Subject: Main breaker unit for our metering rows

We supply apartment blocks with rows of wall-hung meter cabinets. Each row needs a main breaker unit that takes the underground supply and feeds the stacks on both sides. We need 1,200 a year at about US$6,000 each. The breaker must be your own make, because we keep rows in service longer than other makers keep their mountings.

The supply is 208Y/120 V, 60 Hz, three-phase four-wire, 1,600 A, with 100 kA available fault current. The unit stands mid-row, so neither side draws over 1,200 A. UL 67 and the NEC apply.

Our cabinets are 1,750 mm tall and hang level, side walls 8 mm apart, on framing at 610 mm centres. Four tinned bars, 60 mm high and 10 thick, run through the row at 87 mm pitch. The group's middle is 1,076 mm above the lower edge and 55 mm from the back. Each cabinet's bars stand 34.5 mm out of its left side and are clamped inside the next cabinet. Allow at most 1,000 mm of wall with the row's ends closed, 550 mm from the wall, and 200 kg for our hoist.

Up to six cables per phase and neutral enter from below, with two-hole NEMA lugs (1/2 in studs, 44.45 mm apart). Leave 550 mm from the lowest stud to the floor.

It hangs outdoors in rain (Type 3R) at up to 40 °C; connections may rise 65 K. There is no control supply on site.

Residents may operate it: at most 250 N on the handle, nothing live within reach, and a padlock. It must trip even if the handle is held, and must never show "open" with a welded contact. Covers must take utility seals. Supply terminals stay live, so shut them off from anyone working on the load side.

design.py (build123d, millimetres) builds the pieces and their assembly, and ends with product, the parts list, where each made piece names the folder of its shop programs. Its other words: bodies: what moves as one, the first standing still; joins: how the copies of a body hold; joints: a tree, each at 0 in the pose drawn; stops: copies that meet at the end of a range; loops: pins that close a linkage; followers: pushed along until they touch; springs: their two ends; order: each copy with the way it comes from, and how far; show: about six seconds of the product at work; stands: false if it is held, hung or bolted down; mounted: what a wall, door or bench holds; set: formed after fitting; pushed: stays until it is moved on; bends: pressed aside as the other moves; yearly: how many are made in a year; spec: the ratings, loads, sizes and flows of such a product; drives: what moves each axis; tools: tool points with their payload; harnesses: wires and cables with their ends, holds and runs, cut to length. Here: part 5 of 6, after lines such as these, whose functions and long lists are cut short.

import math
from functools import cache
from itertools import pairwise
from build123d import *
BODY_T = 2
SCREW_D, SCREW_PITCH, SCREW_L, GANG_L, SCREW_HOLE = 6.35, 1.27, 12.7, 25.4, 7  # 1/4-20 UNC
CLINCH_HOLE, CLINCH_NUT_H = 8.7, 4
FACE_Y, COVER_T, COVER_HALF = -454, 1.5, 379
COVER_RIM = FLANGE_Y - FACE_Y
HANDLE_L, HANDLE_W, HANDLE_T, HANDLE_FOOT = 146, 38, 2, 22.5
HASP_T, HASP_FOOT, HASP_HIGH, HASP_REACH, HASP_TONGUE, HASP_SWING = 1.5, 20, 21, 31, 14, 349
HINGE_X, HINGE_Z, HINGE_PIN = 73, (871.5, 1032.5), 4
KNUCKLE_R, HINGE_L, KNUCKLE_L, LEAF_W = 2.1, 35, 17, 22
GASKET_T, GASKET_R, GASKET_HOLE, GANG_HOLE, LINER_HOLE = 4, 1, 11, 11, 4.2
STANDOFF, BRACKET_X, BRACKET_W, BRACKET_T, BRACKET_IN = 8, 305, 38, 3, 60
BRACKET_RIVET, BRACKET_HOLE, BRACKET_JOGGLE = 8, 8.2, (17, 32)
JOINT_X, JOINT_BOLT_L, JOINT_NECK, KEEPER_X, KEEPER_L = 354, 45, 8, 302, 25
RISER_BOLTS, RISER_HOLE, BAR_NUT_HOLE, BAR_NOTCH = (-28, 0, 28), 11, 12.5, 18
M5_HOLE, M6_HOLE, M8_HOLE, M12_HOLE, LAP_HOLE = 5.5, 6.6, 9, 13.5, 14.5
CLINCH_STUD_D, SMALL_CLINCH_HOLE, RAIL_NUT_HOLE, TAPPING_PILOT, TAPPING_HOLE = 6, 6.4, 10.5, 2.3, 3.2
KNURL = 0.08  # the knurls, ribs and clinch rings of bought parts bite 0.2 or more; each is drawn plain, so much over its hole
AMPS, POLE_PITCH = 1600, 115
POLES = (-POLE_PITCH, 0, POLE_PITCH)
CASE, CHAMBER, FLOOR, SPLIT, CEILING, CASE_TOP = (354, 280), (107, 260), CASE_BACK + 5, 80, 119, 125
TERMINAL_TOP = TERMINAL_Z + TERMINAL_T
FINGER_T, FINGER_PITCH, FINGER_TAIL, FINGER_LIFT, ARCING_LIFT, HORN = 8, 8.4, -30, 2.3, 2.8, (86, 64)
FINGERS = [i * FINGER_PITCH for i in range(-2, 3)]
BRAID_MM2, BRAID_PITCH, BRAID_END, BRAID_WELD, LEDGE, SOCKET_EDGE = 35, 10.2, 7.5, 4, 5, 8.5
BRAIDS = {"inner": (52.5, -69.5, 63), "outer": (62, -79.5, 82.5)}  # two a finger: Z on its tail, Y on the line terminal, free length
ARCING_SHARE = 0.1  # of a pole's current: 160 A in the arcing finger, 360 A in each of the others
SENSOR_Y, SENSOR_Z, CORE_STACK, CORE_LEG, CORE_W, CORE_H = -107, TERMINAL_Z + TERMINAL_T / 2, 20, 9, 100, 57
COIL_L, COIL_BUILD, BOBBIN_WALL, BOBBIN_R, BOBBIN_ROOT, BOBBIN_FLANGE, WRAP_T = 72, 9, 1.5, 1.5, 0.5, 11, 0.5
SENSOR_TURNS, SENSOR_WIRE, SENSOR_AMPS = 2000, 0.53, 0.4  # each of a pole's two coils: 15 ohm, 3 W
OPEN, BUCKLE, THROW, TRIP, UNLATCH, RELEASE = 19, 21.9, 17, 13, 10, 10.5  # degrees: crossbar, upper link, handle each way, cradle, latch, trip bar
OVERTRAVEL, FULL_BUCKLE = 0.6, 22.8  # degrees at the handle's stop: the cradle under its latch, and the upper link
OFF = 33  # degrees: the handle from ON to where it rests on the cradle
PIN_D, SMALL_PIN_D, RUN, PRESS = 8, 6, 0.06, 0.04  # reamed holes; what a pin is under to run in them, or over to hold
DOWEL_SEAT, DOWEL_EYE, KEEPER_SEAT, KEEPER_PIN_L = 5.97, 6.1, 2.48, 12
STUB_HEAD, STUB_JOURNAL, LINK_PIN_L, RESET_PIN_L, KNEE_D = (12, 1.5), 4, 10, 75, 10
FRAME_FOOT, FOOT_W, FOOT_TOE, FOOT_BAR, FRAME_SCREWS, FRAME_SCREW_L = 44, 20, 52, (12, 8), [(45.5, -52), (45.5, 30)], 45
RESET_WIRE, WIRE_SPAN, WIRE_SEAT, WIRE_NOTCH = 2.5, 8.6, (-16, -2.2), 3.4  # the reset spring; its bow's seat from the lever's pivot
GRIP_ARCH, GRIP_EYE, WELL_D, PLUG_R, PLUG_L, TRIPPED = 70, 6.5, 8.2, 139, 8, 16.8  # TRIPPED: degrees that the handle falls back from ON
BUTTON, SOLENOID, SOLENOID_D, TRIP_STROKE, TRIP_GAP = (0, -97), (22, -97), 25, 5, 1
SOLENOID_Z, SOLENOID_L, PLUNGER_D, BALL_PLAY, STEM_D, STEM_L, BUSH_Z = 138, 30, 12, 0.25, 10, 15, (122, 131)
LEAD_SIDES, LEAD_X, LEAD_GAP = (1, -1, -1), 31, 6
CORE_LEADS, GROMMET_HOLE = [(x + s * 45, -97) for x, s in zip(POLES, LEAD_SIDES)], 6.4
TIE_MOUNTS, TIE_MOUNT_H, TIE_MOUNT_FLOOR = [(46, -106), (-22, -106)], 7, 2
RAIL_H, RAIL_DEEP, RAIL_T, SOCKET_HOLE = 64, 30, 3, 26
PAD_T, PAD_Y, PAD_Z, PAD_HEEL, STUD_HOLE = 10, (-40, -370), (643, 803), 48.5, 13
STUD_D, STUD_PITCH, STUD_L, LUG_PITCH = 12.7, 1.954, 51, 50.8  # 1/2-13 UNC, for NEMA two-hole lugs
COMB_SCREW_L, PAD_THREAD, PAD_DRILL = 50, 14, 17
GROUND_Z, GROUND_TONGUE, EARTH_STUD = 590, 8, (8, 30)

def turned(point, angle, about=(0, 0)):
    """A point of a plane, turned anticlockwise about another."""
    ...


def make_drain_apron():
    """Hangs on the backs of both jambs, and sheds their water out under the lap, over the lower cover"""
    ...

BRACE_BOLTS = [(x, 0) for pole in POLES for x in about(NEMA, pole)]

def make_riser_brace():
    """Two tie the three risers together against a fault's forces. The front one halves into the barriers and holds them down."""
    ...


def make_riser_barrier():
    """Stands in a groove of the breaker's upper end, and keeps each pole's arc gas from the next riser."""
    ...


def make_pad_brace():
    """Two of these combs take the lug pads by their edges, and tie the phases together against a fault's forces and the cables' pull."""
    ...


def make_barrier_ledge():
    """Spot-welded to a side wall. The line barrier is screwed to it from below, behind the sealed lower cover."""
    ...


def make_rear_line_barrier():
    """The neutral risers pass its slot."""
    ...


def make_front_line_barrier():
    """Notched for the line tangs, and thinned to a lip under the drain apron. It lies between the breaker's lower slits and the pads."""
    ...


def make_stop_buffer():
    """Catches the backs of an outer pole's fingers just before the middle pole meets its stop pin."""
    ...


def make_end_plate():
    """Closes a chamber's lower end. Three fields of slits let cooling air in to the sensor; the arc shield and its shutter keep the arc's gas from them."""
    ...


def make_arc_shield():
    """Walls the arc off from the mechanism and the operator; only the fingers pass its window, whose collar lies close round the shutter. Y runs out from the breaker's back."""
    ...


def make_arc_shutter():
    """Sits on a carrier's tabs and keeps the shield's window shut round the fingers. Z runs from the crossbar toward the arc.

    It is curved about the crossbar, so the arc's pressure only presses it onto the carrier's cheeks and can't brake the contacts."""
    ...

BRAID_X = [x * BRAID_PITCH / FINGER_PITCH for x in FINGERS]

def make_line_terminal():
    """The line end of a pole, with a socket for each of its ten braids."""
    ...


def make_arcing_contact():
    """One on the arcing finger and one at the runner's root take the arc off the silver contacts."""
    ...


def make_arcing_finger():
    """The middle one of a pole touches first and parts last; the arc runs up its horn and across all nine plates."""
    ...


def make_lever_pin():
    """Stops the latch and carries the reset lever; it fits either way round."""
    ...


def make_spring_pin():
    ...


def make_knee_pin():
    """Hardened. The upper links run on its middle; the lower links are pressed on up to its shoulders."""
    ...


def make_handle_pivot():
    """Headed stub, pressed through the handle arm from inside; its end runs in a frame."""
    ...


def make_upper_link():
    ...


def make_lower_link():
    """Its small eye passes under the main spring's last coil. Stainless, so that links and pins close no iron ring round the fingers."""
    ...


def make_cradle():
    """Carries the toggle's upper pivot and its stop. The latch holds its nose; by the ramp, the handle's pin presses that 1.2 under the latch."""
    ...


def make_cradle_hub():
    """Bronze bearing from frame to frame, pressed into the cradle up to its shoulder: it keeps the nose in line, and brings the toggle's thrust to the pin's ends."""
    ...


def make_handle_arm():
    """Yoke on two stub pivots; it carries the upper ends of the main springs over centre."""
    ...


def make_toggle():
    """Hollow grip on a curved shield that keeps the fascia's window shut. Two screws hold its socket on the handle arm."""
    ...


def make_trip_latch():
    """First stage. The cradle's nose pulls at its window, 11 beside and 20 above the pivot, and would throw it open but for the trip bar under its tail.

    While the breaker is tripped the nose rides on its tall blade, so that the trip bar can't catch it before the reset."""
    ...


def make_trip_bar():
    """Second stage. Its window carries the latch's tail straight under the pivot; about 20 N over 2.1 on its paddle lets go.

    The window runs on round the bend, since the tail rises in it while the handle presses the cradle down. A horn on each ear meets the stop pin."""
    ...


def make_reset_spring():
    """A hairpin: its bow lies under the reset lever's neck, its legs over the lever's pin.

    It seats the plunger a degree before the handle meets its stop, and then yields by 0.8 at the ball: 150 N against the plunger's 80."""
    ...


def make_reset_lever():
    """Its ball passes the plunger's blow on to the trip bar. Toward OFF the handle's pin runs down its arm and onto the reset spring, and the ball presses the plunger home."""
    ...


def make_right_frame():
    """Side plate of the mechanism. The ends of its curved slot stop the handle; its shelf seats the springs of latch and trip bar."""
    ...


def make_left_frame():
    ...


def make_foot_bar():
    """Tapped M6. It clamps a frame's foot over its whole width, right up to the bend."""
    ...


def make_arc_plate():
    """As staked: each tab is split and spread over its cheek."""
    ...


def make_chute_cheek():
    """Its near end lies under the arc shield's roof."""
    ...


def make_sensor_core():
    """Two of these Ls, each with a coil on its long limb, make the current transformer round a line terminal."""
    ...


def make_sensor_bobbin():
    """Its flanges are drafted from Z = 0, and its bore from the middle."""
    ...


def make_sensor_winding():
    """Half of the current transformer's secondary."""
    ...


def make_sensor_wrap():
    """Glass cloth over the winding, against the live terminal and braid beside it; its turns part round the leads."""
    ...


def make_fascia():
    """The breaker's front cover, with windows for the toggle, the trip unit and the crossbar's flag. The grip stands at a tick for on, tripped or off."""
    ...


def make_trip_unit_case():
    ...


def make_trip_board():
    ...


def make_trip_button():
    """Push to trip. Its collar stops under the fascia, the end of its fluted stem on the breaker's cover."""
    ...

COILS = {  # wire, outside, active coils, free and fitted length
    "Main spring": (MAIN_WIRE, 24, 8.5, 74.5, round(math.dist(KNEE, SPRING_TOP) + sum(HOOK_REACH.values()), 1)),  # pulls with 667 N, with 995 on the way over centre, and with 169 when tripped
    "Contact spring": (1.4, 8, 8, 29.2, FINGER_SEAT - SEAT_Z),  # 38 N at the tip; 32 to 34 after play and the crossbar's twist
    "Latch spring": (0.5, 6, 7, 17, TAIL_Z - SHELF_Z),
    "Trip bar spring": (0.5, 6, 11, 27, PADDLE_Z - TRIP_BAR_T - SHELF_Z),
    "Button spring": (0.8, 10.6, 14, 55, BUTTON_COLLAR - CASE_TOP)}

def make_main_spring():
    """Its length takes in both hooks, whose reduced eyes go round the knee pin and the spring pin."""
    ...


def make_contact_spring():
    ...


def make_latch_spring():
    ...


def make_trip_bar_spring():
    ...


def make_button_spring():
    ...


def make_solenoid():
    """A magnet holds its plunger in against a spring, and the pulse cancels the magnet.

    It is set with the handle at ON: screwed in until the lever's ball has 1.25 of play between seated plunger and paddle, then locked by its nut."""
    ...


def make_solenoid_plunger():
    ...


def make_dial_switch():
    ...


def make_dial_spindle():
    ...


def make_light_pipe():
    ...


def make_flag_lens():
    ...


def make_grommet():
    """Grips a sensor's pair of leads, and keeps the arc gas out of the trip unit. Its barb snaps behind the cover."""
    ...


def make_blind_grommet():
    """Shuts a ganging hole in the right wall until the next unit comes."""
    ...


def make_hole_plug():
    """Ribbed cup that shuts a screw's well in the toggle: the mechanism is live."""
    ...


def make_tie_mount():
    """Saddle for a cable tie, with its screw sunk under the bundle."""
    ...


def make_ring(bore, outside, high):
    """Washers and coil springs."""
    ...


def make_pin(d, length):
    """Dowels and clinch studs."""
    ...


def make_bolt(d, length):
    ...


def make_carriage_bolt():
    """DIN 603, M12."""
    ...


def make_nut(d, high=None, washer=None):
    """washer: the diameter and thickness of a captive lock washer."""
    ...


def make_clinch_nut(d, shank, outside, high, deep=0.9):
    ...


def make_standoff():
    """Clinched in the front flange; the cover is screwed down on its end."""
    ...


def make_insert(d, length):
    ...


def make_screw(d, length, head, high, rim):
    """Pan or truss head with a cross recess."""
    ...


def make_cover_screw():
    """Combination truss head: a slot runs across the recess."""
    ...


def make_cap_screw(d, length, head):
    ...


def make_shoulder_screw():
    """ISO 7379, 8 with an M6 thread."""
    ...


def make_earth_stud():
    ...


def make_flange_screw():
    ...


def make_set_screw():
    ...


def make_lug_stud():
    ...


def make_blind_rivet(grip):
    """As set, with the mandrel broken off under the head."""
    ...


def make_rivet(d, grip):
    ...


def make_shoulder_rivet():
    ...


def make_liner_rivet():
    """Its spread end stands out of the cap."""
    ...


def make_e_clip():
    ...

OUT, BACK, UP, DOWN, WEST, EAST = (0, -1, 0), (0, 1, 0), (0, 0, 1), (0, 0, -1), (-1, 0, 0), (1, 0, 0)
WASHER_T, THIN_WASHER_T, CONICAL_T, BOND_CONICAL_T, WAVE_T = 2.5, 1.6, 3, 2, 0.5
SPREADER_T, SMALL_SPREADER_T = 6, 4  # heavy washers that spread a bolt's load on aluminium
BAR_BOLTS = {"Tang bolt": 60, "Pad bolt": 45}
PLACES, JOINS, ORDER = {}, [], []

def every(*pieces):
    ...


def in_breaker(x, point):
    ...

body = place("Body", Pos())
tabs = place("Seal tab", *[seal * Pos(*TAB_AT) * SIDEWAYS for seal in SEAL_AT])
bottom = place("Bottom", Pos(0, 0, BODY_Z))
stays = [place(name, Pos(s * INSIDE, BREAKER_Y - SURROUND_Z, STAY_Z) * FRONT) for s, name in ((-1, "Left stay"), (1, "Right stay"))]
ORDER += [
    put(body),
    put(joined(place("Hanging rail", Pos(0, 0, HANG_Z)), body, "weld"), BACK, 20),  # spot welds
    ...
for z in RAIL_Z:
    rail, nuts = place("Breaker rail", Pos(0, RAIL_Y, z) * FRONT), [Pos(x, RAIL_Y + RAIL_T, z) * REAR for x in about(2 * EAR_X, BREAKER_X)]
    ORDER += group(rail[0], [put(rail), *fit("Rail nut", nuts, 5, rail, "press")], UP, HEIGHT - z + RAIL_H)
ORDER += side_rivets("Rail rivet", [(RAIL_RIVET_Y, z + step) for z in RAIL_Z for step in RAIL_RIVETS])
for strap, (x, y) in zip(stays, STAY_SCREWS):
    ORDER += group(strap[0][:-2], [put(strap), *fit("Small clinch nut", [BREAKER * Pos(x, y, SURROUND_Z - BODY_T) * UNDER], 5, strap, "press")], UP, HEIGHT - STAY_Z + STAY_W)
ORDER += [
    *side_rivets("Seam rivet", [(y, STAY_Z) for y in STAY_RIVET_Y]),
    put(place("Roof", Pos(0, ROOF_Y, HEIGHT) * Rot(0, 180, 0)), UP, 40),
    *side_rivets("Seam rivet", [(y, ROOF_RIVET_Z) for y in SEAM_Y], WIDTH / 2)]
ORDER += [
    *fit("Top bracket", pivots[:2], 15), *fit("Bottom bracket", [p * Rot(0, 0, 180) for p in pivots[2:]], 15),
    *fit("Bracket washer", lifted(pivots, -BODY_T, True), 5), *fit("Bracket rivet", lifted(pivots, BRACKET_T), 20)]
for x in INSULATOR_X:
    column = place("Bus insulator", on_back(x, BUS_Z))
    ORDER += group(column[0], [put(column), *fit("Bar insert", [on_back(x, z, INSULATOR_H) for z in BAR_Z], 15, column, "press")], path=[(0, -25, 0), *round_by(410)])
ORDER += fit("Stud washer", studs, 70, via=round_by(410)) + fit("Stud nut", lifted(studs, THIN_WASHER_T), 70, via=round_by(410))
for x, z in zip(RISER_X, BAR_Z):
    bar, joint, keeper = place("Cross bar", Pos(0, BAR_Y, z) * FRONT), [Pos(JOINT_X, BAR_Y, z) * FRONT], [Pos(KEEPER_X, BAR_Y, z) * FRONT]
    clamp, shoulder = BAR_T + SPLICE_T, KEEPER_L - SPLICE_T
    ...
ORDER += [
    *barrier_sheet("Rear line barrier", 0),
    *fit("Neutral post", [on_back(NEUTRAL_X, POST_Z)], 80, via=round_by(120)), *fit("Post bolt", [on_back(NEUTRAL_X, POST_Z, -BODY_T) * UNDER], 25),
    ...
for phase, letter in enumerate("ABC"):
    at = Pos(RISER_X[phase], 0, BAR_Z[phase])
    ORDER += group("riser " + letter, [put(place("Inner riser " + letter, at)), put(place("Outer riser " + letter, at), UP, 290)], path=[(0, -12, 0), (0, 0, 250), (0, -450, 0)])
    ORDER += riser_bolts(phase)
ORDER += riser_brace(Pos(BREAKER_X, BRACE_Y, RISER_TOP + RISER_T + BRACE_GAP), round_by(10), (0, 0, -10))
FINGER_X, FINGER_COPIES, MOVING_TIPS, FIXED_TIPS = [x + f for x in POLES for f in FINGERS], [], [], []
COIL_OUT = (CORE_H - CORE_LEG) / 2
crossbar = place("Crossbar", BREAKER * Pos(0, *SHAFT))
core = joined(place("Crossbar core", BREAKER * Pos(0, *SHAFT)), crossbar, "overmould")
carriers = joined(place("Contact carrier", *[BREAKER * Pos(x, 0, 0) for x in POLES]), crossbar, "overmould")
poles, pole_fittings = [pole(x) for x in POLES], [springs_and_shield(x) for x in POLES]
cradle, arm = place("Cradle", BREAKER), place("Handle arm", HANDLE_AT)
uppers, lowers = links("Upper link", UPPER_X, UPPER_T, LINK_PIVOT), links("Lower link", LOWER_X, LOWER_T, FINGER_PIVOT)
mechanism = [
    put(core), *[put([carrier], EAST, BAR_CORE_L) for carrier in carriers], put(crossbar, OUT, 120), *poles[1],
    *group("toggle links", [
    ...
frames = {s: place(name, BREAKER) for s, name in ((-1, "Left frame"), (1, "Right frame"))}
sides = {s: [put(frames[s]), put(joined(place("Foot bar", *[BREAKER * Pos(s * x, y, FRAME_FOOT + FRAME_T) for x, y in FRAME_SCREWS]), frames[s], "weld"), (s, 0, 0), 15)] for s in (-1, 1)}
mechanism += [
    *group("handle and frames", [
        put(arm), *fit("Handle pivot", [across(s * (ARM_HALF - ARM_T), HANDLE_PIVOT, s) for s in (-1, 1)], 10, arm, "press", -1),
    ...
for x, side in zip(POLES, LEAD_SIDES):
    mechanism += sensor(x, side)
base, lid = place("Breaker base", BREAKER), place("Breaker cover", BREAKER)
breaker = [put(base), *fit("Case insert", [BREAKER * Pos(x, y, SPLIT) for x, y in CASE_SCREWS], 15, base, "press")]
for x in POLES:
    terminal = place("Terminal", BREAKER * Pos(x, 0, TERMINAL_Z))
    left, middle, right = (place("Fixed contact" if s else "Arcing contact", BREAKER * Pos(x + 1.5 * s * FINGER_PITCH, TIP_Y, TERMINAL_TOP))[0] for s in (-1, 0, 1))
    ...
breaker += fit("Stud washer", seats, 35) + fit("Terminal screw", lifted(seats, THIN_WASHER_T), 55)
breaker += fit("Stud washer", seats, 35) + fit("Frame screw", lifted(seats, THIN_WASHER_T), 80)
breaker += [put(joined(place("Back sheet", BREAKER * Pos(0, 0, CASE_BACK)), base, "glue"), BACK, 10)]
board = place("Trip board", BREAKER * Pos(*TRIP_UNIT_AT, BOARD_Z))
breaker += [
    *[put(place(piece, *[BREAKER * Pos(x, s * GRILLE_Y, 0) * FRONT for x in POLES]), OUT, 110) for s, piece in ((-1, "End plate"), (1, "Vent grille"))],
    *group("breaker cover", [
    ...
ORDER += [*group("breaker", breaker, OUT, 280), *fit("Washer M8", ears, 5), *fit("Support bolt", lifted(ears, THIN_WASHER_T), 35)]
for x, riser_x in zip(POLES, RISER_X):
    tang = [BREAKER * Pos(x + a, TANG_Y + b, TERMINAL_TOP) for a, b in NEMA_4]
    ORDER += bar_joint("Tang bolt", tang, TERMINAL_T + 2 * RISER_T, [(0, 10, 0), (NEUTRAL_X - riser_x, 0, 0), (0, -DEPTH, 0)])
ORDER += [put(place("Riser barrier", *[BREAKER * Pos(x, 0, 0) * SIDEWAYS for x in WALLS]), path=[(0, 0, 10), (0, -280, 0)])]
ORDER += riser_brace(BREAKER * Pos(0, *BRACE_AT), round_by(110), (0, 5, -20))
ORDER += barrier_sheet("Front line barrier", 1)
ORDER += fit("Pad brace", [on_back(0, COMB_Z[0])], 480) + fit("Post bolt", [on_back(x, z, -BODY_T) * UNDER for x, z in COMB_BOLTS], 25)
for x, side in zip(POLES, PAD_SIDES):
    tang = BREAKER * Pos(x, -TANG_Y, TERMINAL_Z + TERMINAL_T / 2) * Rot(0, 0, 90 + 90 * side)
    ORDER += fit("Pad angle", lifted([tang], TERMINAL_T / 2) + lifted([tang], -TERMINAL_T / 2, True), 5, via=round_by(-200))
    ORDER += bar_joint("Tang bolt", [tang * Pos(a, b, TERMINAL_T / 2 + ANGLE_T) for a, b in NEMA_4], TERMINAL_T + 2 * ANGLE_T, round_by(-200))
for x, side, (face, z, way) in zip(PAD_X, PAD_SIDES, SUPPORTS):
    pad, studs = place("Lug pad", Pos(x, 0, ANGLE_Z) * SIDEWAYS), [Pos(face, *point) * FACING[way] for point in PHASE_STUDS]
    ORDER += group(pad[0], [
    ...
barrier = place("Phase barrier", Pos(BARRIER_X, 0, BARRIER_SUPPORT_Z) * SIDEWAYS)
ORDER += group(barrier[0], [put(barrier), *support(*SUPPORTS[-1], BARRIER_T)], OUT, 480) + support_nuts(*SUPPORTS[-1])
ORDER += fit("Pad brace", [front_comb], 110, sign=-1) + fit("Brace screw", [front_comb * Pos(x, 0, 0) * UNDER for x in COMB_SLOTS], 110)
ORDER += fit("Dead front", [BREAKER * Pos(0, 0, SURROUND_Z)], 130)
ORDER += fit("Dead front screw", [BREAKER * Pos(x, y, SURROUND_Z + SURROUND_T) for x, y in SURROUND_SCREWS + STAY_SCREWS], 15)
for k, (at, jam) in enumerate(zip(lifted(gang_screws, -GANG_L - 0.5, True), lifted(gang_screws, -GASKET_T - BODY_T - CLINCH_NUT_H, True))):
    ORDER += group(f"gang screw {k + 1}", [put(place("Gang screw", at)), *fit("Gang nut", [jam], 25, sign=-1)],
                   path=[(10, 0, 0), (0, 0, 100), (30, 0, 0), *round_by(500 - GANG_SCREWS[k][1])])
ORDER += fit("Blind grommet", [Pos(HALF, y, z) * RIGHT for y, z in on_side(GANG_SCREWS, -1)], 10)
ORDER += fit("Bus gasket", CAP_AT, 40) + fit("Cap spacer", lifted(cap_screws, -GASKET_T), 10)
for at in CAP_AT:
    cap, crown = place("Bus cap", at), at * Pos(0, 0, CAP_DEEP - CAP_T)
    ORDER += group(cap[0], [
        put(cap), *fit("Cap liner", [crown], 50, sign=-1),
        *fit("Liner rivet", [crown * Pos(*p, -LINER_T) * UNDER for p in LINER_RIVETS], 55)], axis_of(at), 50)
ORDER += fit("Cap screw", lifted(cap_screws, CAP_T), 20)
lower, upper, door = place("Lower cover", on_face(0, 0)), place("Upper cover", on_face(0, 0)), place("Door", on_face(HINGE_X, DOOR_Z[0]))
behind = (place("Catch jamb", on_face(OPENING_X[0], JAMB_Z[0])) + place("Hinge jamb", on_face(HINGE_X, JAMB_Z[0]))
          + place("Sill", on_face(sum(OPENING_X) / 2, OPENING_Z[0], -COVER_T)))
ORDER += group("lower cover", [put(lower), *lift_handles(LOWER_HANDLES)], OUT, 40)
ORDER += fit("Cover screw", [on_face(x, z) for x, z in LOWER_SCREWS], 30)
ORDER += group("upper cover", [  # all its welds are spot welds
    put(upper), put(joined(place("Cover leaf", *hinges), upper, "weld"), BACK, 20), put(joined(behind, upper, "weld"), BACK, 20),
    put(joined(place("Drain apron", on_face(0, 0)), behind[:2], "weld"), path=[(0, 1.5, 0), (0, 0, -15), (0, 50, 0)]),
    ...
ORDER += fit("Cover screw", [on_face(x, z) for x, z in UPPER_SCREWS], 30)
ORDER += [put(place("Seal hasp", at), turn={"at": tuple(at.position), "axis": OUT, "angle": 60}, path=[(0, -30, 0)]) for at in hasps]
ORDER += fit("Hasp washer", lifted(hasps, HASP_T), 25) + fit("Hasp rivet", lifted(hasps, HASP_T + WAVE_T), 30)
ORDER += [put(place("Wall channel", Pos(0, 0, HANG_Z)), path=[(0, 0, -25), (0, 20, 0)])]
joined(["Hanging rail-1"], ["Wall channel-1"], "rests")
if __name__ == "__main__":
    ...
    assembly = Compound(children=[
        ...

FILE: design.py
        *[at * make_spring_pin() for at in PLACES["Spring pin"]],  # Spring pin
        *[at * make_knee_pin() for at in PLACES["Knee pin"]],  # Knee pin
        *[at * make_handle_pivot() for at in PLACES["Handle pivot"]],  # Handle pivot
        *[at * make_upper_link() for at in PLACES["Upper link"]],  # Upper link
        *[at * make_lower_link() for at in PLACES["Lower link"]],  # Lower link
        *[at * make_cradle() for at in PLACES["Cradle"]],  # Cradle
        *[at * make_foot_bar() for at in PLACES["Foot bar"]],  # Foot bar
        *[at * make_handle_arm() for at in PLACES["Handle arm"]],  # Handle arm
        *[at * make_toggle() for at in PLACES["Toggle"]],  # Toggle
        *[at * make_trip_latch() for at in PLACES["Trip latch"]],  # Trip latch
        *[at * make_trip_bar() for at in PLACES["Trip bar"]],  # Trip bar
        *[at * make_right_frame() for at in PLACES["Right frame"]],  # Right frame
        *[at * make_left_frame() for at in PLACES["Left frame"]],  # Left frame
        *[at * make_arc_plate() for at in PLACES["Arc plate"]],  # Arc plate
        *[at * make_chute_cheek() for at in PLACES["Chute cheek"]],  # Chute cheek
        *[at * make_sensor_core() for at in PLACES["Sensor core"]],  # Sensor core
        *[at * make_sensor_bobbin() for at in PLACES["Sensor bobbin"]],  # Sensor bobbin
        *[at * make_sensor_winding() for at in PLACES["Sensor winding"]],  # Sensor winding
        *[at * make_fascia() for at in PLACES["Fascia"]],  # Fascia
        *[at * make_trip_unit_case() for at in PLACES["Trip unit case"]],  # Trip unit case
        *[at * make_trip_board() for at in PLACES["Trip board"]],  # Trip board
        *[at * make_trip_button() for at in PLACES["Trip button"]],  # Trip button
        *[at * make_main_spring() for at in PLACES["Main spring"]],  # Main spring
        *[at * make_contact_spring() for at in PLACES["Contact spring"]],  # Contact spring
        *[at * make_latch_spring() for at in PLACES["Latch spring"]],  # Latch spring
        *[at * make_trip_bar_spring() for at in PLACES["Trip bar spring"]],  # Trip bar spring
        *[at * make_button_spring() for at in PLACES["Button spring"]],  # Button spring
        *[at * make_line_terminal() for at in PLACES["Line terminal"]],  # Line terminal
        *[at * make_cradle_hub() for at in PLACES["Cradle hub"]],  # Cradle hub
        *[at * make_sensor_wrap() for at in PLACES["Sensor wrap"]],  # Sensor wrap
        *[at * make_riser_brace() for at in PLACES["Riser brace"]],  # Riser brace
        *[at * make_riser_barrier() for at in PLACES["Riser barrier"]],  # Riser barrier
        *[at * make_reset_lever() for at in PLACES["Reset lever"]],  # Reset lever
        *[at * make_lever_pin() for at in PLACES["Lever pin"]],  # Lever pin
        *[at * make_arcing_finger() for at in PLACES["Arcing finger"]],  # Arcing finger
        *[at * make_arc_shield() for at in PLACES["Arc shield"]],  # Arc shield
        *[at * make_end_plate() for at in PLACES["End plate"]],  # End plate
        *[at * make_stop_buffer() for at in PLACES["Stop buffer"]],  # Stop buffer
        *[at * make_drain_apron() for at in PLACES["Drain apron"]],  # Drain apron
        *[at * make_pad_brace() for at in PLACES["Pad brace"]],  # Pad brace
        *[at * make_barrier_ledge() for at in PLACES["Barrier ledge"]],  # Barrier ledge
        *[at * make_rear_line_barrier() for at in PLACES["Rear line barrier"]],  # Rear line barrier
        *[at * make_front_line_barrier() for at in PLACES["Front line barrier"]],  # Front line barrier
        *[at * make_arcing_contact() for at in PLACES["Arcing contact"]],  # Arcing contact
        *[at * make_arc_shutter() for at in PLACES["Arc shutter"]],  # Arc shutter
        *[at * make_reset_spring() for at in PLACES["Reset spring"]],  # Reset spring
        *[at * make_blind_rivet(2 * BODY_T) for at in PLACES["Seam rivet"]],  # Seam rivet
        *[at * make_blind_rivet(BODY_T + RAIL_T) for at in PLACES["Rail rivet"]],  # Rail rivet
        *[at * make_blind_rivet(COVER_T + HANDLE_T) for at in PLACES["Handle rivet"]],  # Handle rivet
        *[at * make_shoulder_rivet() for at in PLACES["Catch rivet"]],  # Catch rivet
        *[at * make_liner_rivet() for at in PLACES["Liner rivet"]],  # Liner rivet
        *[at * make_rivet(HINGE_PIN, HINGE_L) for at in PLACES["Hinge pin"]],  # Hinge pin
        *[at * make_blind_rivet(COVER_T + HASP_T + WAVE_T) for at in PLACES["Hasp rivet"]],  # Hasp rivet
        *[at * make_ring(5.3, 11, WAVE_T) for at in PLACES["Hasp washer"]],  # Hasp washer
        *[at * make_rivet(BRACKET_RIVET, BODY_T + BRACKET_T + WAVE_T) for at in PLACES["Bracket rivet"]],  # Bracket rivet
        *[at * make_ring(8.4, 15, WAVE_T) for at in PLACES["Bracket washer"]],  # Bracket washer
        *[at * make_clinch_nut(SCREW_D, CLINCH_HOLE + KNURL, 11, CLINCH_NUT_H) for at in PLACES["Clinch nut"]],  # Clinch nut
        *[at * make_clinch_nut(5, SMALL_CLINCH_HOLE, 8.7, 2) for at in PLACES["Small clinch nut"]],  # Small clinch nut
        *[at * make_clinch_nut(10, BAR_NUT_HOLE + KNURL, 17, 6, 3) for at in PLACES["Bar clinch nut"]],  # Bar clinch nut
        *[at * make_pin(CLINCH_STUD_D, 20) for at in PLACES["Clinch stud"]],  # Clinch stud
        *[at * make_standoff() for at in PLACES["Cover standoff"]],  # Cover standoff
        *[at * make_cover_screw() for at in PLACES["Cover screw"]],  # Cover screw
        *[at * make_flange_screw() for at in PLACES["Cap screw"]],  # Cap screw
        *[at * make_bolt(SCREW_D, GANG_L) for at in PLACES["Gang screw"]],  # Gang screw
        *[at * make_nut(SCREW_D, 6, (14, 1)) for at in PLACES["Gang nut"]],  # Gang nut
        *[at * make_lug_stud() for at in PLACES["Lug stud"]],  # Lug stud
        *[at * make_nut(STUD_D, 13, (26, 2)) for at in PLACES["Lug nut"]],  # Lug nut
        *[at * make_bolt(12, BAR_BOLTS["Tang bolt"]) for at in PLACES["Tang bolt"]],  # Tang bolt
        *[at * make_bolt(12, BAR_BOLTS["Pad bolt"]) for at in PLACES["Pad bolt"]],  # Pad bolt
        *[at * make_carriage_bolt() for at in PLACES["Joint bolt"]],  # Joint bolt
        *[at * make_nut(12) for at in PLACES["Bar nut"]],  # Bar nut
        *[at * make_ring(13, 24, WASHER_T) for at in PLACES["Bar washer"]],  # Bar washer
        *[at * make_ring(13, 29, CONICAL_T) for at in PLACES["Conical washer"]],  # Conical washer
        *[at * make_bolt(10, 45) for at in PLACES["Riser bolt"]],  # Riser bolt
        *[at * make_ring(10.5, 23, WASHER_T) for at in PLACES["Riser washer"]],  # Riser washer
        *[at * make_bolt(8, 30) for at in PLACES["Support bolt"]],  # Support bolt
        *[at * make_bolt(8, 25) for at in PLACES["Barrier bolt"]],  # Barrier bolt
        *[at * make_earth_stud() for at in PLACES["Earth stud"]],  # Earth stud
        *[at * make_bolt(8, 40) for at in PLACES["Neutral bolt"]],  # Neutral bolt
        *[at * make_bolt(8, 20) for at in PLACES["Post bolt"]],  # Post bolt
        *[at * make_ring(8.4, 16, THIN_WASHER_T) for at in PLACES["Washer M8"]],  # Washer M8
        *[at * make_nut(8) for at in PLACES["Nut M8"]],  # Nut M8
        *[at * make_shoulder_screw() for at in PLACES["Keeper bolt"]],  # Keeper bolt
        *[at * make_bolt(6, 20) for at in PLACES["Bar screw"]],  # Bar screw
        *[at * make_ring(6.4, 12, THIN_WASHER_T) for at in PLACES["Stud washer"]],  # Stud washer
        *[at * make_nut(6) for at in PLACES["Stud nut"]],  # Stud nut

        *[at * make_insert(6, 12) for at in PLACES["Bar insert"]],  # Bar insert
        *[at * make_insert(5, 10) for at in PLACES["Case insert"]],  # Case insert
        *[at * make_cap_screw(6, 20, 10) for at in PLACES["Terminal screw"]],  # Terminal screw
        *[at * make_cap_screw(6, FRAME_SCREW_L, 10) for at in PLACES["Frame screw"]],  # Frame screw
        *[at * make_cap_screw(5, 50, 8.5) for at in PLACES["Case screw"]],  # Case screw
        *[at * make_screw(5, 10, 9.5, 3.7, 1.6) for at in PLACES["Dead front screw"]],  # Dead front screw
        *[at * make_screw(2.9, 9.5, 5.5, 2.4, 1.3) for at in PLACES["Small screw"]],  # Small screw
        *[at * make_set_screw() for at in PLACES["Ground screw"]],  # Ground screw
        *[at * make_e_clip() for at in PLACES["E-clip"]],  # E-clip
        *[at * make_pin(SMALL_PIN_D, LINK_PIN_L) for at in PLACES["Link pin"]],  # Link pin
        *[at * make_pin(SMALL_PIN_D, RESET_PIN_L) for at in PLACES["Reset pin"]],  # Reset pin
        *[at * make_solenoid() for at in PLACES["Trip solenoid"]],  # Trip solenoid
        *[at * make_solenoid_plunger() for at in PLACES["Trip plunger"]],  # Trip plunger
        *[at * make_nut(STEM_D, 5) for at in PLACES["Solenoid nut"]],  # Solenoid nut
        *[at * make_dial_switch() for at in PLACES["Dial switch"]],  # Dial switch
        *[at * make_dial_spindle() for at in PLACES["Dial spindle"]],  # Dial spindle
        *[at * make_light_pipe() for at in PLACES["Light pipe"]],  # Light pipe
        *[at * make_grommet() for at in PLACES["Grommet"]],  # Grommet
        *[at * make_tie_mount() for at in PLACES["Tie mount"]],  # Tie mount
        *[at * make_cap_screw(4, 8, 7) for at in PLACES["Toggle screw"]],  # Toggle screw
        *[at * make_hole_plug() for at in PLACES["Hole plug"]],  # Hole plug
        *[at * make_insert(STEM_D, BUSH_Z[1] - BUSH_Z[0]) for at in PLACES["Solenoid bush"]],  # Solenoid bush
        *[at * make_blind_grommet() for at in PLACES["Blind grommet"]],  # Blind grommet
        *[at * make_ring(M6_HOLE, GASKET_HOLE, GASKET_T) for at in PLACES["Cap spacer"]],  # Cap spacer
        *[at * make_ring(13, 30, SPREADER_T) for at in PLACES["Spreader M12"]],  # Spreader M12
        *[at * make_ring(10.5, 25, SMALL_SPREADER_T) for at in PLACES["Spreader M10"]],  # Spreader M10
        *[at * make_ring(8.4, 21, SMALL_SPREADER_T) for at in PLACES["Spreader M8"]],  # Spreader M8
        *[at * make_ring(8.4, 18, BOND_CONICAL_T) for at in PLACES["Bond washer"]],  # Bond washer
        *[at * make_clinch_nut(8, RAIL_NUT_HOLE + KNURL, 12.7, 5.5, 2.2) for at in PLACES["Rail nut"]],  # Rail nut
        *[at * make_screw(5, 12, 9.5, 3.7, 1.6) for at in PLACES["Fascia screw"]],  # Fascia screw
        *[at * make_screw(5, 10, 9.5, 3.7, 1.6) for at in PLACES["Barrier screw"]],  # Barrier screw
        *[at * make_cap_screw(5, COMB_SCREW_L, 8.5) for at in PLACES["Brace screw"]],  # Brace screw
        *[at * make_pin(RESET_WIRE, KEEPER_PIN_L) for at in PLACES["Keeper pin"]],  # Keeper pin
        *[at * make_flag_lens() for at in PLACES["Flag lens"]],  # Flag lens
    ])

# ======================================================================== Product

SHEET = "galvanised steel DX51D"
MILD, STAINLESS, TURNING, CASE_STEEL, CORE = "steel DC01", "stainless steel 304", "free-cutting steel 11SMnPb30", "case-hardening steel 16MnCr5", "electrical steel M270-35A"
PIN_STEEL, COPPER, BUS_ALU, GPO, GRP = "alloy steel 42CrMo4", "copper ETP", "aluminium 6101-T6", "GPO-3 laminate", "pultruded GRP"
REFRACTORY, STRUCTURAL = "tungsten-copper contact", "structural steel S355"
GREY, ZINC, TIN, LAMINATE, BLACK, CHARCOAL = "#8794a1 paint", "zinc steel", "tin", "#9c3528 plastic", "black plastic", "#34373b plastic"
BRASS = {"material": "brass", "finish": "brass"}
SOLENOID_NAME = "flux-shift trip actuator (latching solenoid) 24 V 20 W pulse, 25 x 30, pushes 80 to 65 N, insulated rod"
DIAL_NAME = "rotary code switch, 10 positions, long slotted spindle"


def made(folder, material, finish, **more):
    return {"folder": folder, "material": material, "finish": finish, **more}


def threaded(name, male, d, pitch, start, end):
    return {"bought": name, "material": "steel", "finish": ZINC, "threads": [{"male": male, "d": d, "pitch": pitch, "from": [0, 0, start], "to": [0, 0, end]}]}


def hinge(name, at, axis, span=None, on="cabinet", **more):
    return {"name": name, "type": "hinge", "on": on, "moves": name, "at": at, "axis": axis, **({"range": span} if span else {}), **more}


def slide(name, point, **more):
    return {"name": name, "type": "slide", "on": "cabinet", "moves": name, "at": in_breaker(point[0], (point[1], CASE_TOP)), "axis": BACK, "range": [0, TRIP_STROKE], **more}


def stop(joint, at, *between):
    return {"joint": joint, "at": at, "between": between}


def springs(piece, foot, heads):
    length = COILS[piece][-1]
    return [{"copy": copy, "from": [foot, tuple(at.position)], "to": [head, tuple((at * Pos(0, 0, length)).position)]} for copy, at, head in zip(every(piece), PLACES[piece], heads)]


def toggled(handle, cradle, link, seconds, others=()):
    return {"move": {"handle": handle, "cradle": cradle, "upper link": link, **dict(others)}, "seconds": seconds, "steady": True}


def trip_and_reset(by):
    """The cradle throws the contacts open and the handle falls to the middle; it resets just past OFF, and at ON the toggle snaps straight."""
    lifting = {by: 0.65 * TRIP_STROKE} if by == "trip plunger" else {}
    return [toggled(0, 0, 0, 0.25, {by: TRIP_STROKE}), toggled(0, 0, 0, 0.1, {"latch": UNLATCH}),
            toggled(0, TRIP / 2, 0, 0.1), toggled(TRIPPED, TRIP, 0, 0.1), toggled(TRIPPED, TRIP, 0, 0.25, {"trip button": 0}),
            toggled(25, 5.8, 12, 0.25, lifting), toggled(2 * THROW, -OVERTRAVEL, FULL_BUCKLE, 0.25, {"trip plunger": 0}),
            toggled(2 * THROW, -OVERTRAVEL, FULL_BUCKLE, 0.1, {"latch": 0}), toggled(OFF, 0, BUCKLE, 0.1),
            toggled(0, 0, BUCKLE, 0.5), toggled(0, 0, 0, 0.1)]


def led(*points):
    """Where the fitter leads a wire, from the breaker's X, Y and Z."""
    return [list(in_breaker(x, (y, z))) for x, y, z in points]


def pair(*via):
    return {"via": list(via), "cover": "twisted"}


def tie(mount, aside):
    x, y = TIE_MOUNTS[mount - 1]
    return {"tie": f"Tie mount-{mount}", "at": in_breaker(x, (y + aside, CASE_TOP + TIE_MOUNT_H + 1.6)), "along": WEST}


SENSOR_WAYS = {  # colour, ties, and the way from the grommet to the board
    "A": ("black", {}, [62, *led((-76, -98, 136), (-104, -99, 135))]),
    "B": ("red", {}, [82, *led((-52, -100, 136), (-72, -104, 133), (-98, -101, 133))]),
    "C": ("blue", {"tie 1": tie(1, -1.3), "tie 2": tie(2, -1.3)}, [40, *led((65, -101, 136)), "tie 1", 70, "tie 2", 90, *led((-70, -109, 134), (-91, -104, 138))])}


SENSOR_LEAD = "AWG22 {} PTFE 600 V"


def coil_ends(i, step):
    """The start (-1) or the finish (1) of both coils of a sensor."""
    x, side, face = POLES[i - 1], LEAD_SIDES[i - 1], SENSOR_Y + CORE_STACK / 2 + BOBBIN_WALL + COIL_BUILD
    return {coil: {"on": f"Sensor winding-{k}", "by": "lead", "at": in_breaker(x + side * LEAD_X, (face, SENSOR_Z + s * (COIL_OUT + step))), "out": (side, 0, 1)}
            for k, (coil, s) in enumerate((("front", 1), ("rear", -1)), 2 * i - 1)}


def sensor_link(i, phase):
    """Joins a sensor's two coils in series."""
    x = POLES[i - 1] + LEAD_SIDES[i - 1] * 43
    return {"name": f"Sensor link {phase}", "after": f"@Sensor core-{2 * i}", "ends": coil_ends(i, -1), "runs": [["front", 65, *led((x, -81, 38), (x, -81, 14)), "rear"]],
            "wires": [[f"{phase} link", "front.1", "rear.1", SENSOR_LEAD.format("grey"), SENSOR_AMPS]]}


def sensor_leads(i, phase):
    """They are threaded through the cover as it goes on, and then take their housing."""
    (colour, ties, way), x, side, hole = SENSOR_WAYS[phase], POLES[i - 1], LEAD_SIDES[i - 1], CORE_LEADS[i - 1]
    plug = {"board": "Trip board-1", "ref": f"J{i}", "fitted_in_place": True, "keyed": "by the phase colour; the three inputs are alike"}
    return {"name": f"Sensor leads {phase}", "after": "@trip board", "ends": {"board": plug, **coil_ends(i, 1)},
            "holds": {"fork": {"at": in_breaker(hole[0], (-88, 82)), "along": OUT},
                      "grommet": {"by": f"Grommet-{i}", "at": in_breaker(hole[0], (hole[1], (CEILING + CASE_TOP) / 2)), "along": OUT}, **ties},
            "runs": [["front", 42, *led((x + side * 40, -80, 59)), "fork"], ["rear", 100, *led((x + side * 47, -85, 10), (x + side * 48, -87, 50)), "fork"],
                     pair("fork", 43, "grommet", *way, "board")],
            "wires": [[f"{phase}1", "front.1", "board.1", SENSOR_LEAD.format(colour), SENSOR_AMPS], [f"{phase}2", "rear.1", "board.2", SENSOR_LEAD.format("white"), SENSOR_AMPS]]}


def solenoid_leads():
    x, y = turned((SOLENOID[0] - SOLENOID_D / 2, SOLENOID[1]), 45, SOLENOID)
    return {"name": "Solenoid leads", "after": "@trip board", "holds": {"tie": tie(2, 1.3)},
            "ends": {"board": {"board": "Trip board-1", "ref": "J4"}, "coil": {"on": "Trip solenoid-1", "by": "lead", "at": in_breaker(x, (y, SOLENOID_Z + 16)), "out": (-1, 0, -1), "row": OUT}},
            "runs": [pair("coil", 45, *led((BUTTON[0], -109, 141)), "tie", 85, *led((-60, -106, 141), (-83, -100, 141)), "board")],
            "wires": [[net, f"board.{pin}", f"coil.{pin}", f"AWG24 {colour} PTFE", 0.8] for net, pin, colour in (("+24V", 1, "orange"), ("COIL", 2, "brown"))]}


def braids(i, phase):
    """Bare ropes of 0.1 mm copper strands with compacted ends: one is resistance-welded on a finger's ledge, one plug-welded in the terminal."""
    x, ends, runs, amps = POLES[i - 1], {}, [], []
    for k, (near, far) in enumerate(zip(FINGERS, BRAID_X), (i - 1) * len(FINGERS) + 1):
        for step, (row, (z, y, length)) in enumerate(BRAIDS.items()):
            terminal, finger = f"terminal {k} {row}", f"finger {k} {row}"
            ends[terminal] = {"on": f"Line terminal-{i}", "by": "weld", "at": in_breaker(x + far, (y, TERMINAL_TOP - BRAID_WELD)), "out": OUT}
            ends[finger] = {"on": FINGER_COPIES[k - 1], "by": "weld", "at": in_breaker(x + near, (FINGER_TAIL + step * LEDGE + BRAID_WELD, z)), "out": DOWN}
            runs.append([terminal, length, finger])
            amps.append(AMPS * ((1 - ARCING_SHARE) / (len(FINGERS) - 1) if near else ARCING_SHARE) / len(BRAIDS))
    return {"name": f"Braids {phase}", "after": f"Line terminal-{i}", "ends": ends, "runs": runs,
            "wires": [[f"phase {phase}", f"{start}.1", f"{end}.1", f"{BRAID_MM2} mm2 bare brown copper flex", load] for (start, _, end), load in zip(runs, amps)]}


FINGER_NAMES = [f"finger {i + 1}" for i in range(len(FINGER_X))]
BRACKETS = dict(zip(("top left bracket", "top right bracket", "bottom left bracket", "bottom right bracket"), every("Top bracket", "Bottom bracket")))
HASPS = ("bottom hasp", "left hasp", "right hasp")
SETTINGS = ("rating dial", "delay dial", "instant dial")
POLE_FINGERS = [FINGER_COPIES[i:i + len(FINGERS)] for i in range(0, len(FINGER_X), len(FINGERS))]

product = {
    "name": "Modular metering main breaker unit, 1600 A",
    "yearly": 1200,
    "pieces": {
        "Body": made("body", SHEET, GREY),
        "Roof": made("roof", SHEET, GREY),
        "Bottom": made("bottom", SHEET, GREY),
        "Lower cover": made("lower_cover", SHEET, GREY),
        "Upper cover": made("upper_cover", SHEET, GREY),
        "Door": made("door", SHEET, GREY),
        "Cover leaf": made("cover_leaf", MILD, GREY),
        "Door leaf": made("door_leaf", MILD, GREY),
        "Door pull": made("door_pull", STRUCTURAL, GREY),
        "Door catch": made("door_catch", MILD, ZINC),
        "Catch jamb": made("catch_jamb", SHEET, GREY),
        "Hinge jamb": made("hinge_jamb", SHEET, GREY),
        "Sill": made("sill", SHEET, GREY),
        "Drip hood": made("drip_hood", SHEET, GREY),
        "Lift handle": made("lift_handle", MILD, ZINC),
        "Seal hasp": made("seal_hasp", STAINLESS, STAINLESS),
        "Seal tab": made("seal_tab", MILD, GREY),
        "Bus cap": made("bus_cap", MILD, GREY),
        "Cap liner": made("cap_liner", GPO, LAMINATE),
        "Bus gasket": made("bus_gasket", "foam", "black rubber"),
        "Top bracket": made("top_bracket", MILD, ZINC),
        "Bottom bracket": made("bottom_bracket", MILD, ZINC),
        "Hanging rail": made("hanging_rail", SHEET, GREY),
        "Wall channel": made("wall_channel", SHEET, ZINC),
        "Breaker rail": made("breaker_rail", SHEET, GREY),
        "Left stay": made("left_stay", SHEET, GREY),
        "Right stay": made("right_stay", SHEET, GREY),
        "Dead front": made("dead_front", SHEET, GREY),
        "Cross bar": made("cross_bar", COPPER, TIN),
        "Splice plate": made("splice_plate", COPPER, TIN),
        "Twist-off nut": made("twist_off_nut", TURNING, ZINC),
        "Torque disc": made("torque_disc", "PC V0", "red plastic", flexible=True),
        "Bus insulator": made("bus_insulator", "SMC", BLACK),
        "Inner riser A": made("inner_riser_a", BUS_ALU, TIN),
        "Outer riser A": made("outer_riser_a", BUS_ALU, TIN),
        "Inner riser B": made("inner_riser_b", BUS_ALU, TIN),
        "Outer riser B": made("outer_riser_b", BUS_ALU, TIN),
        "Inner riser C": made("inner_riser_c", BUS_ALU, TIN),
        "Outer riser C": made("outer_riser_c", BUS_ALU, TIN),
        "Neutral riser": made("neutral_riser", BUS_ALU, TIN),
        "Neutral pad": made("neutral_pad", BUS_ALU, TIN),
        "Neutral post": made("neutral_post", GRP, LAMINATE),
        "Lug pad": made("lug_pad", BUS_ALU, TIN),
        "Pad angle": made("pad_angle", BUS_ALU, TIN),
        "Support angle": made("support_angle", GRP, LAMINATE),
        "Phase barrier": made("phase_barrier", GPO, LAMINATE),
        "Bonding strap": made("bonding_strap", COPPER, TIN),
        "Ground lug": made("ground_lug", BUS_ALU, TIN),
        "Breaker base": made("breaker_base", "SMC", CHARCOAL),
        "Breaker cover": made("breaker_cover", "SMC", CHARCOAL),
        "Back sheet": made("back_sheet", GPO, LAMINATE),
        "Vent grille": made("vent_grille", GPO, BLACK),
        "Terminal": made("terminal", COPPER, "silver"),
        "Fixed contact": made("fixed_contact", "silver contact AgSnO2", "silver"),
        "Moving contact": made("moving_contact", "silver contact AgNi", "silver"),
        "Arc runner": made("arc_runner", MILD, "copper"),
        "Contact finger": made("contact_finger", COPPER, COPPER),
        "Contact carrier": made("contact_carrier", STAINLESS, STAINLESS),
        "Spring seat": made("spring_seat", "PPS-GF40", BLACK),
        "Crossbar": made("crossbar", "SMC", "green plastic"),
        "Crossbar core": made("crossbar_core", PIN_STEEL, "black paint"),
        "Finger pin": made("finger_pin", PIN_STEEL, "nickel"),
        "Drive pin": made("drive_pin", PIN_STEEL, "nickel"),
        "Frame pin": made("frame_pin", PIN_STEEL, "nickel"),
        "Spring pin": made("spring_pin", PIN_STEEL, "nickel"),
        "Knee pin": made("knee_pin", PIN_STEEL, "nickel"),
        "Handle pivot": made("handle_pivot", PIN_STEEL, "nickel"),
        "Upper link": made("upper_link", "steel C45", ZINC),
        "Lower link": made("lower_link", STAINLESS, STAINLESS),
        "Cradle": made("cradle", CASE_STEEL, "nickel"),
        "Foot bar": made("foot_bar", STRUCTURAL, ZINC),
        "Handle arm": made("handle_arm", MILD, ZINC),
        "Toggle": made("toggle", "PA6-GF30 V0", BLACK),
        "Trip latch": made("trip_latch", CASE_STEEL, "nickel"),
        "Trip bar": made("trip_bar", CASE_STEEL, "nickel"),
        "Right frame": made("right_frame", STRUCTURAL, ZINC),
        "Left frame": made("left_frame", STRUCTURAL, ZINC),
        "Arc plate": made("arc_plate", MILD, ZINC, set=True),
        "Chute cheek": made("chute_cheek", GPO, LAMINATE),
        "Sensor core": made("sensor_core", CORE, "steel"),
        "Sensor bobbin": made("sensor_bobbin", "PBT-GF30 V0", BLACK),
        "Sensor winding": made("sensor_winding", "copper winding", "copper"),
        "Fascia": made("fascia", "PC V0", CHARCOAL),
        "Trip unit case": made("trip_unit_case", "PC V0", "light grey plastic"),
        "Trip board": made("trip_board", "FR4", "green plastic"),
        "Trip button": made("trip_button", "PA6-GF30 V0", "red plastic"),
        "Main spring": made("main_spring", "spring steel", "steel"),
        "Contact spring": made("contact_spring", "spring steel", "steel"),
        "Latch spring": made("latch_spring", "spring steel", "steel"),
        "Trip bar spring": made("trip_bar_spring", "spring steel", "steel"),
        "Button spring": made("button_spring", "spring steel", "steel"),
        "Line terminal": made("line_terminal", COPPER, "silver"),
        "Cradle hub": made("cradle_hub", "phosphor bronze", "phosphor bronze"),
        "Sensor wrap": made("sensor_wrap", "insulation winding", "#e6dcb8 plastic"),
        "Riser brace": made("riser_brace", GRP, LAMINATE),
        "Riser barrier": made("riser_barrier", GPO, LAMINATE),
        "Reset lever": made("reset_lever", "steel C45", ZINC),
        "Lever pin": made("lever_pin", PIN_STEEL, "nickel"),
        "Arcing finger": made("arcing_finger", COPPER, COPPER),
        "Arc shield": made("arc_shield", "BMC", "light grey plastic"),
        "End plate": made("end_plate", GPO, BLACK),
        "Stop buffer": made("stop_buffer", "rubber EPDM", "black rubber"),
        "Drain apron": made("drain_apron", SHEET, GREY),
        "Pad brace": made("pad_brace", GPO, LAMINATE),
        "Barrier ledge": made("barrier_ledge", SHEET, GREY),
        "Rear line barrier": made("rear_line_barrier", GPO, LAMINATE),
        "Front line barrier": made("front_line_barrier", GPO, LAMINATE),
        "Arcing contact": made("arcing_contact", REFRACTORY, REFRACTORY),
        "Arc shutter": made("arc_shutter", "PA6-GF30 V0", "light grey plastic"),
        "Reset spring": made("reset_spring", "spring steel", "steel", flexible=True),
        "Seam rivet": {"bought": "blind rivet 4.8 x 10, steel, closed end", "material": "steel", "finish": GREY, "set": True},
        "Rail rivet": {"bought": "blind rivet 4.8 x 12, steel, closed end", "material": "steel", "finish": GREY, "set": True},
        "Handle rivet": {"bought": "blind rivet 4.8 x 8, steel, closed end", "material": "steel", "finish": ZINC, "set": True},
        "Catch rivet": {"bought": "shoulder rivet 5 x 2.9, shank 4", "material": "steel", "finish": ZINC, "set": True},
        "Liner rivet": {"bought": "blind rivet 4 x 8, aluminium, closed end", "material": "aluminium", "finish": "aluminium", "set": True},
        "Hinge pin": {"bought": "RIVET 4x35", "finish": GREY},
        "Hasp rivet": {"bought": "blind rivet 4.8 x 10, steel, closed end", "material": "steel", "finish": ZINC, "set": True},
        "Hasp washer": {"bought": "DIN137 M5", "finish": ZINC},
        "Bracket rivet": {"bought": "RIVET 8x5.5", "finish": ZINC},
        "Bracket washer": {"bought": "DIN137 M8", "finish": ZINC},
        "Clinch nut": threaded("self-clinching nut 1/4-20", False, SCREW_D, SCREW_PITCH, CLINCH_NUT_H, -0.9),
        "Small clinch nut": {"bought": "CLINCH M5"},
        "Bar clinch nut": threaded("press-in nut M10, knurled shank", False, 10, 1.5, 6, -3),
        "Clinch stud": {"bought": "STUD M6x20"},
        "Cover standoff": threaded("self-clinching standoff 1/4-20", False, SCREW_D, SCREW_PITCH, -COVER_T, -COVER_RIM - BODY_T),
        "Cover screw": threaded("combination truss head screw 1/4-20 x 1/2", True, SCREW_D, SCREW_PITCH, 0, -SCREW_L),
        "Cap screw": threaded("hex washer head screw 1/4-20 x 1/2, head drilled 2 for a seal wire", True, SCREW_D, SCREW_PITCH, 0, -SCREW_L),
        "Gang screw": threaded("hex head screw 1/4-20 x 1", True, SCREW_D, SCREW_PITCH, 0, -GANG_L),
        "Gang nut": threaded("lock washer nut 1/4-20", False, SCREW_D, SCREW_PITCH, 0, 6),
        "Lug stud": threaded("press-in stud 1/2-13 x 2 3/8, knurled neck", True, STUD_D, STUD_PITCH, PAD_T, PAD_T + STUD_L),
        "Lug nut": threaded("lock washer nut 1/2-13", False, STUD_D, STUD_PITCH, 0, 13),
        "Tang bolt": {"bought": "ISO4017 M12x60"},
        "Pad bolt": {"bought": "ISO4017 M12x45"},
        "Joint bolt": threaded("carriage bolt DIN 603 M12 x 45, 8.8", True, 12, 1.75, -JOINT_NECK, -JOINT_BOLT_L),
        "Bar nut": {"bought": "ISO4032 M12"},
        "Bar washer": {"bought": "ISO7089 M12"},
        "Conical washer": {"bought": "conical washer DIN 6796, 13 x 29 x 3", "material": "steel", "finish": ZINC},
        "Riser bolt": {"bought": "ISO4017 M10x45"},
        "Riser washer": {"bought": "conical washer DIN 6796, 10.5 x 23 x 2.5", "material": "steel", "finish": ZINC},
        "Support bolt": {"bought": "ISO4017 M8x30"},
        "Barrier bolt": {"bought": "ISO4017 M8x25"},
        "Earth stud": threaded("self-clinching stud M8 x 30", True, EARTH_STUD[0], 1.25, BODY_T + 1, EARTH_STUD[1]),
        "Neutral bolt": {"bought": "ISO4017 M8x40"},
        "Post bolt": {"bought": "ISO4017 M8x20"},
        "Washer M8": {"bought": "ISO7089 M8"},
        "Nut M8": {"bought": "ISO4032 M8"},
        "Keeper bolt": threaded("shoulder screw ISO 7379, 8 x 25, M6", True, 6, 1, -KEEPER_L, -KEEPER_L - 11),
        "Bar screw": {"bought": "ISO4017 M6x20"},
        "Stud washer": {"bought": "ISO7089 M6"},
        "Stud nut": {"bought": "ISO4032 M6"},
        "Bar insert": {**threaded("knurled press-in insert for thermosets M6 x 12", False, 6, 1, 0, -12), **BRASS},
        "Case insert": {**threaded("knurled press-in insert for thermosets M5 x 10", False, 5, 0.8, 0, -10), **BRASS},
        "Terminal screw": {"bought": "ISO4762 M6x20"},  # with a locking patch
        "Frame screw": {"bought": "ISO4762 M6x45"},  # with a locking patch
        "Case screw": {"bought": "ISO4762 M5x50"},  # with a locking patch
        "Dead front screw": {"bought": "ISO7045 M5x10"},
        "Small screw": {"bought": "TAPPING 2.9x9.5"},
        "Ground screw": {"bought": "ISO4026 M12x25"},
        "E-clip": {"bought": "DIN6799 6"},
        "Link pin": {"bought": "hardened dowel pin ISO 8734, 6 x 10", "material": "bearing steel 100Cr6", "finish": "steel"},
        "Reset pin": {"bought": "hardened dowel pin ISO 8734, 6 x 75", "material": "bearing steel 100Cr6", "finish": "steel"},
        "Trip solenoid": {**threaded(SOLENOID_NAME, True, STEM_D, 1, 0, -STEM_L), "grams": 100},
        "Trip plunger": {"bought": SOLENOID_NAME, "material": "PA6-GF30", "finish": BLACK, "grams": 13},
        "Solenoid nut": {"bought": "ISO4035 M10x1"},
        "Dial switch": {"bought": DIAL_NAME, "material": "PA6", "finish": BLACK, "grams": 1},
        "Dial spindle": {"bought": DIAL_NAME, "material": "PA6", "finish": "blue plastic", "grams": 1.5},
        "Light pipe": {"bought": "press-in light pipe 3 x 43, ribbed neck", "material": "PC", "finish": "clear", "grams": 0.4},
        "Grommet": {"bought": "silicone grommet, bore 2.3, for a hole of 6.4 in a wall of 6", "material": "silicone", "finish": "black rubber", "grams": 0.4},
        "Tie mount": {"bought": "screw-down cable tie saddle 13 x 8", "material": "PA6", "finish": "white plastic", "grams": 0.5},
        "Toggle screw": {"bought": "ISO4762 M4x8"},  # with a locking patch
        "Hole plug": {"bought": "ribbed nylon hole plug 8 x 8", "material": "PA6", "finish": BLACK, "grams": 0.3},
        "Solenoid bush": {**threaded("knurled press-in insert for thermosets M10 x 1 x 9", False, STEM_D, 1, 0, BUSH_Z[0] - BUSH_Z[1]), **BRASS},
        "Blind grommet": {"bought": "EPDM blind grommet for a hole of 8.7 in a wall of 2", "material": "rubber EPDM", "finish": "black rubber", "grams": 0.3},
        "Cap spacer": {"bought": "steel spacer 6.6 x 11 x 4", "material": "steel", "finish": ZINC},
        "Spreader M12": {"bought": "heavy washer DIN 7349, 13 x 30 x 6", "material": "steel", "finish": ZINC},
        "Spreader M10": {"bought": "heavy washer DIN 7349, 10.5 x 25 x 4", "material": "steel", "finish": ZINC},
        "Spreader M8": {"bought": "heavy washer DIN 7349, 8.4 x 21 x 4", "material": "steel", "finish": ZINC},
        "Bond washer": {"bought": "conical washer DIN 6796, 8.4 x 18 x 2", "material": "steel", "finish": ZINC},
        "Rail nut": threaded("self-clinching nut M8", False, 8, 1.25, 5.5, -2.2),
        "Fascia screw": {"bought": "ISO7045 M5x12"},
        "Barrier screw": {"bought": "ISO7045 M5x10"},
        "Brace screw": {"bought": "ISO4762 M5x50"},  # with a locking patch
        "Keeper pin": {"bought": "ISO2338 2.5x12"},
        "Flag lens": {"bought": "press-in indicator lens 8 x 9, ribbed neck", "material": "PC", "finish": "clear", "grams": 0.6},
    },

    "bodies": {
        "cabinet": body,
        "door": every("Door", "Door leaf", "Door pull"),
        "catch": every("Door catch"),
        "handle": every("Handle arm", "Toggle", "Toggle screw", "Hole plug", "Handle pivot", "Spring pin", "Reset pin") + every("E-clip")[6:8],
        "contacts": every("Crossbar", "Contact carrier", "Spring seat", "Arc shutter", "Crossbar core", "Finger pin", "Drive pin") + every("E-clip")[:6],
        "lower link": every("Lower link", "Knee pin"),
        "upper link": every("Upper link") + ["Link pin-2"],
        "cradle": ["Cradle-1", "Cradle hub-1", "Link pin-1"],
        "latch": every("Trip latch"),
        "trip bar": every("Trip bar"),
        "reset lever": every("Reset lever", "Keeper pin"),
        "reset spring": every("Reset spring"),
        "trip button": every("Trip button"),
        "trip plunger": every("Trip plunger"),
        **{name: copies for name, *copies in zip(FINGER_NAMES, FINGER_COPIES, MOVING_TIPS)},
        **{name: [copy] for name, copy in [*zip(HASPS, every("Seal hasp")), *zip(SETTINGS, every("Dial spindle")), *BRACKETS.items()]},
    },
    "joins": JOINS,
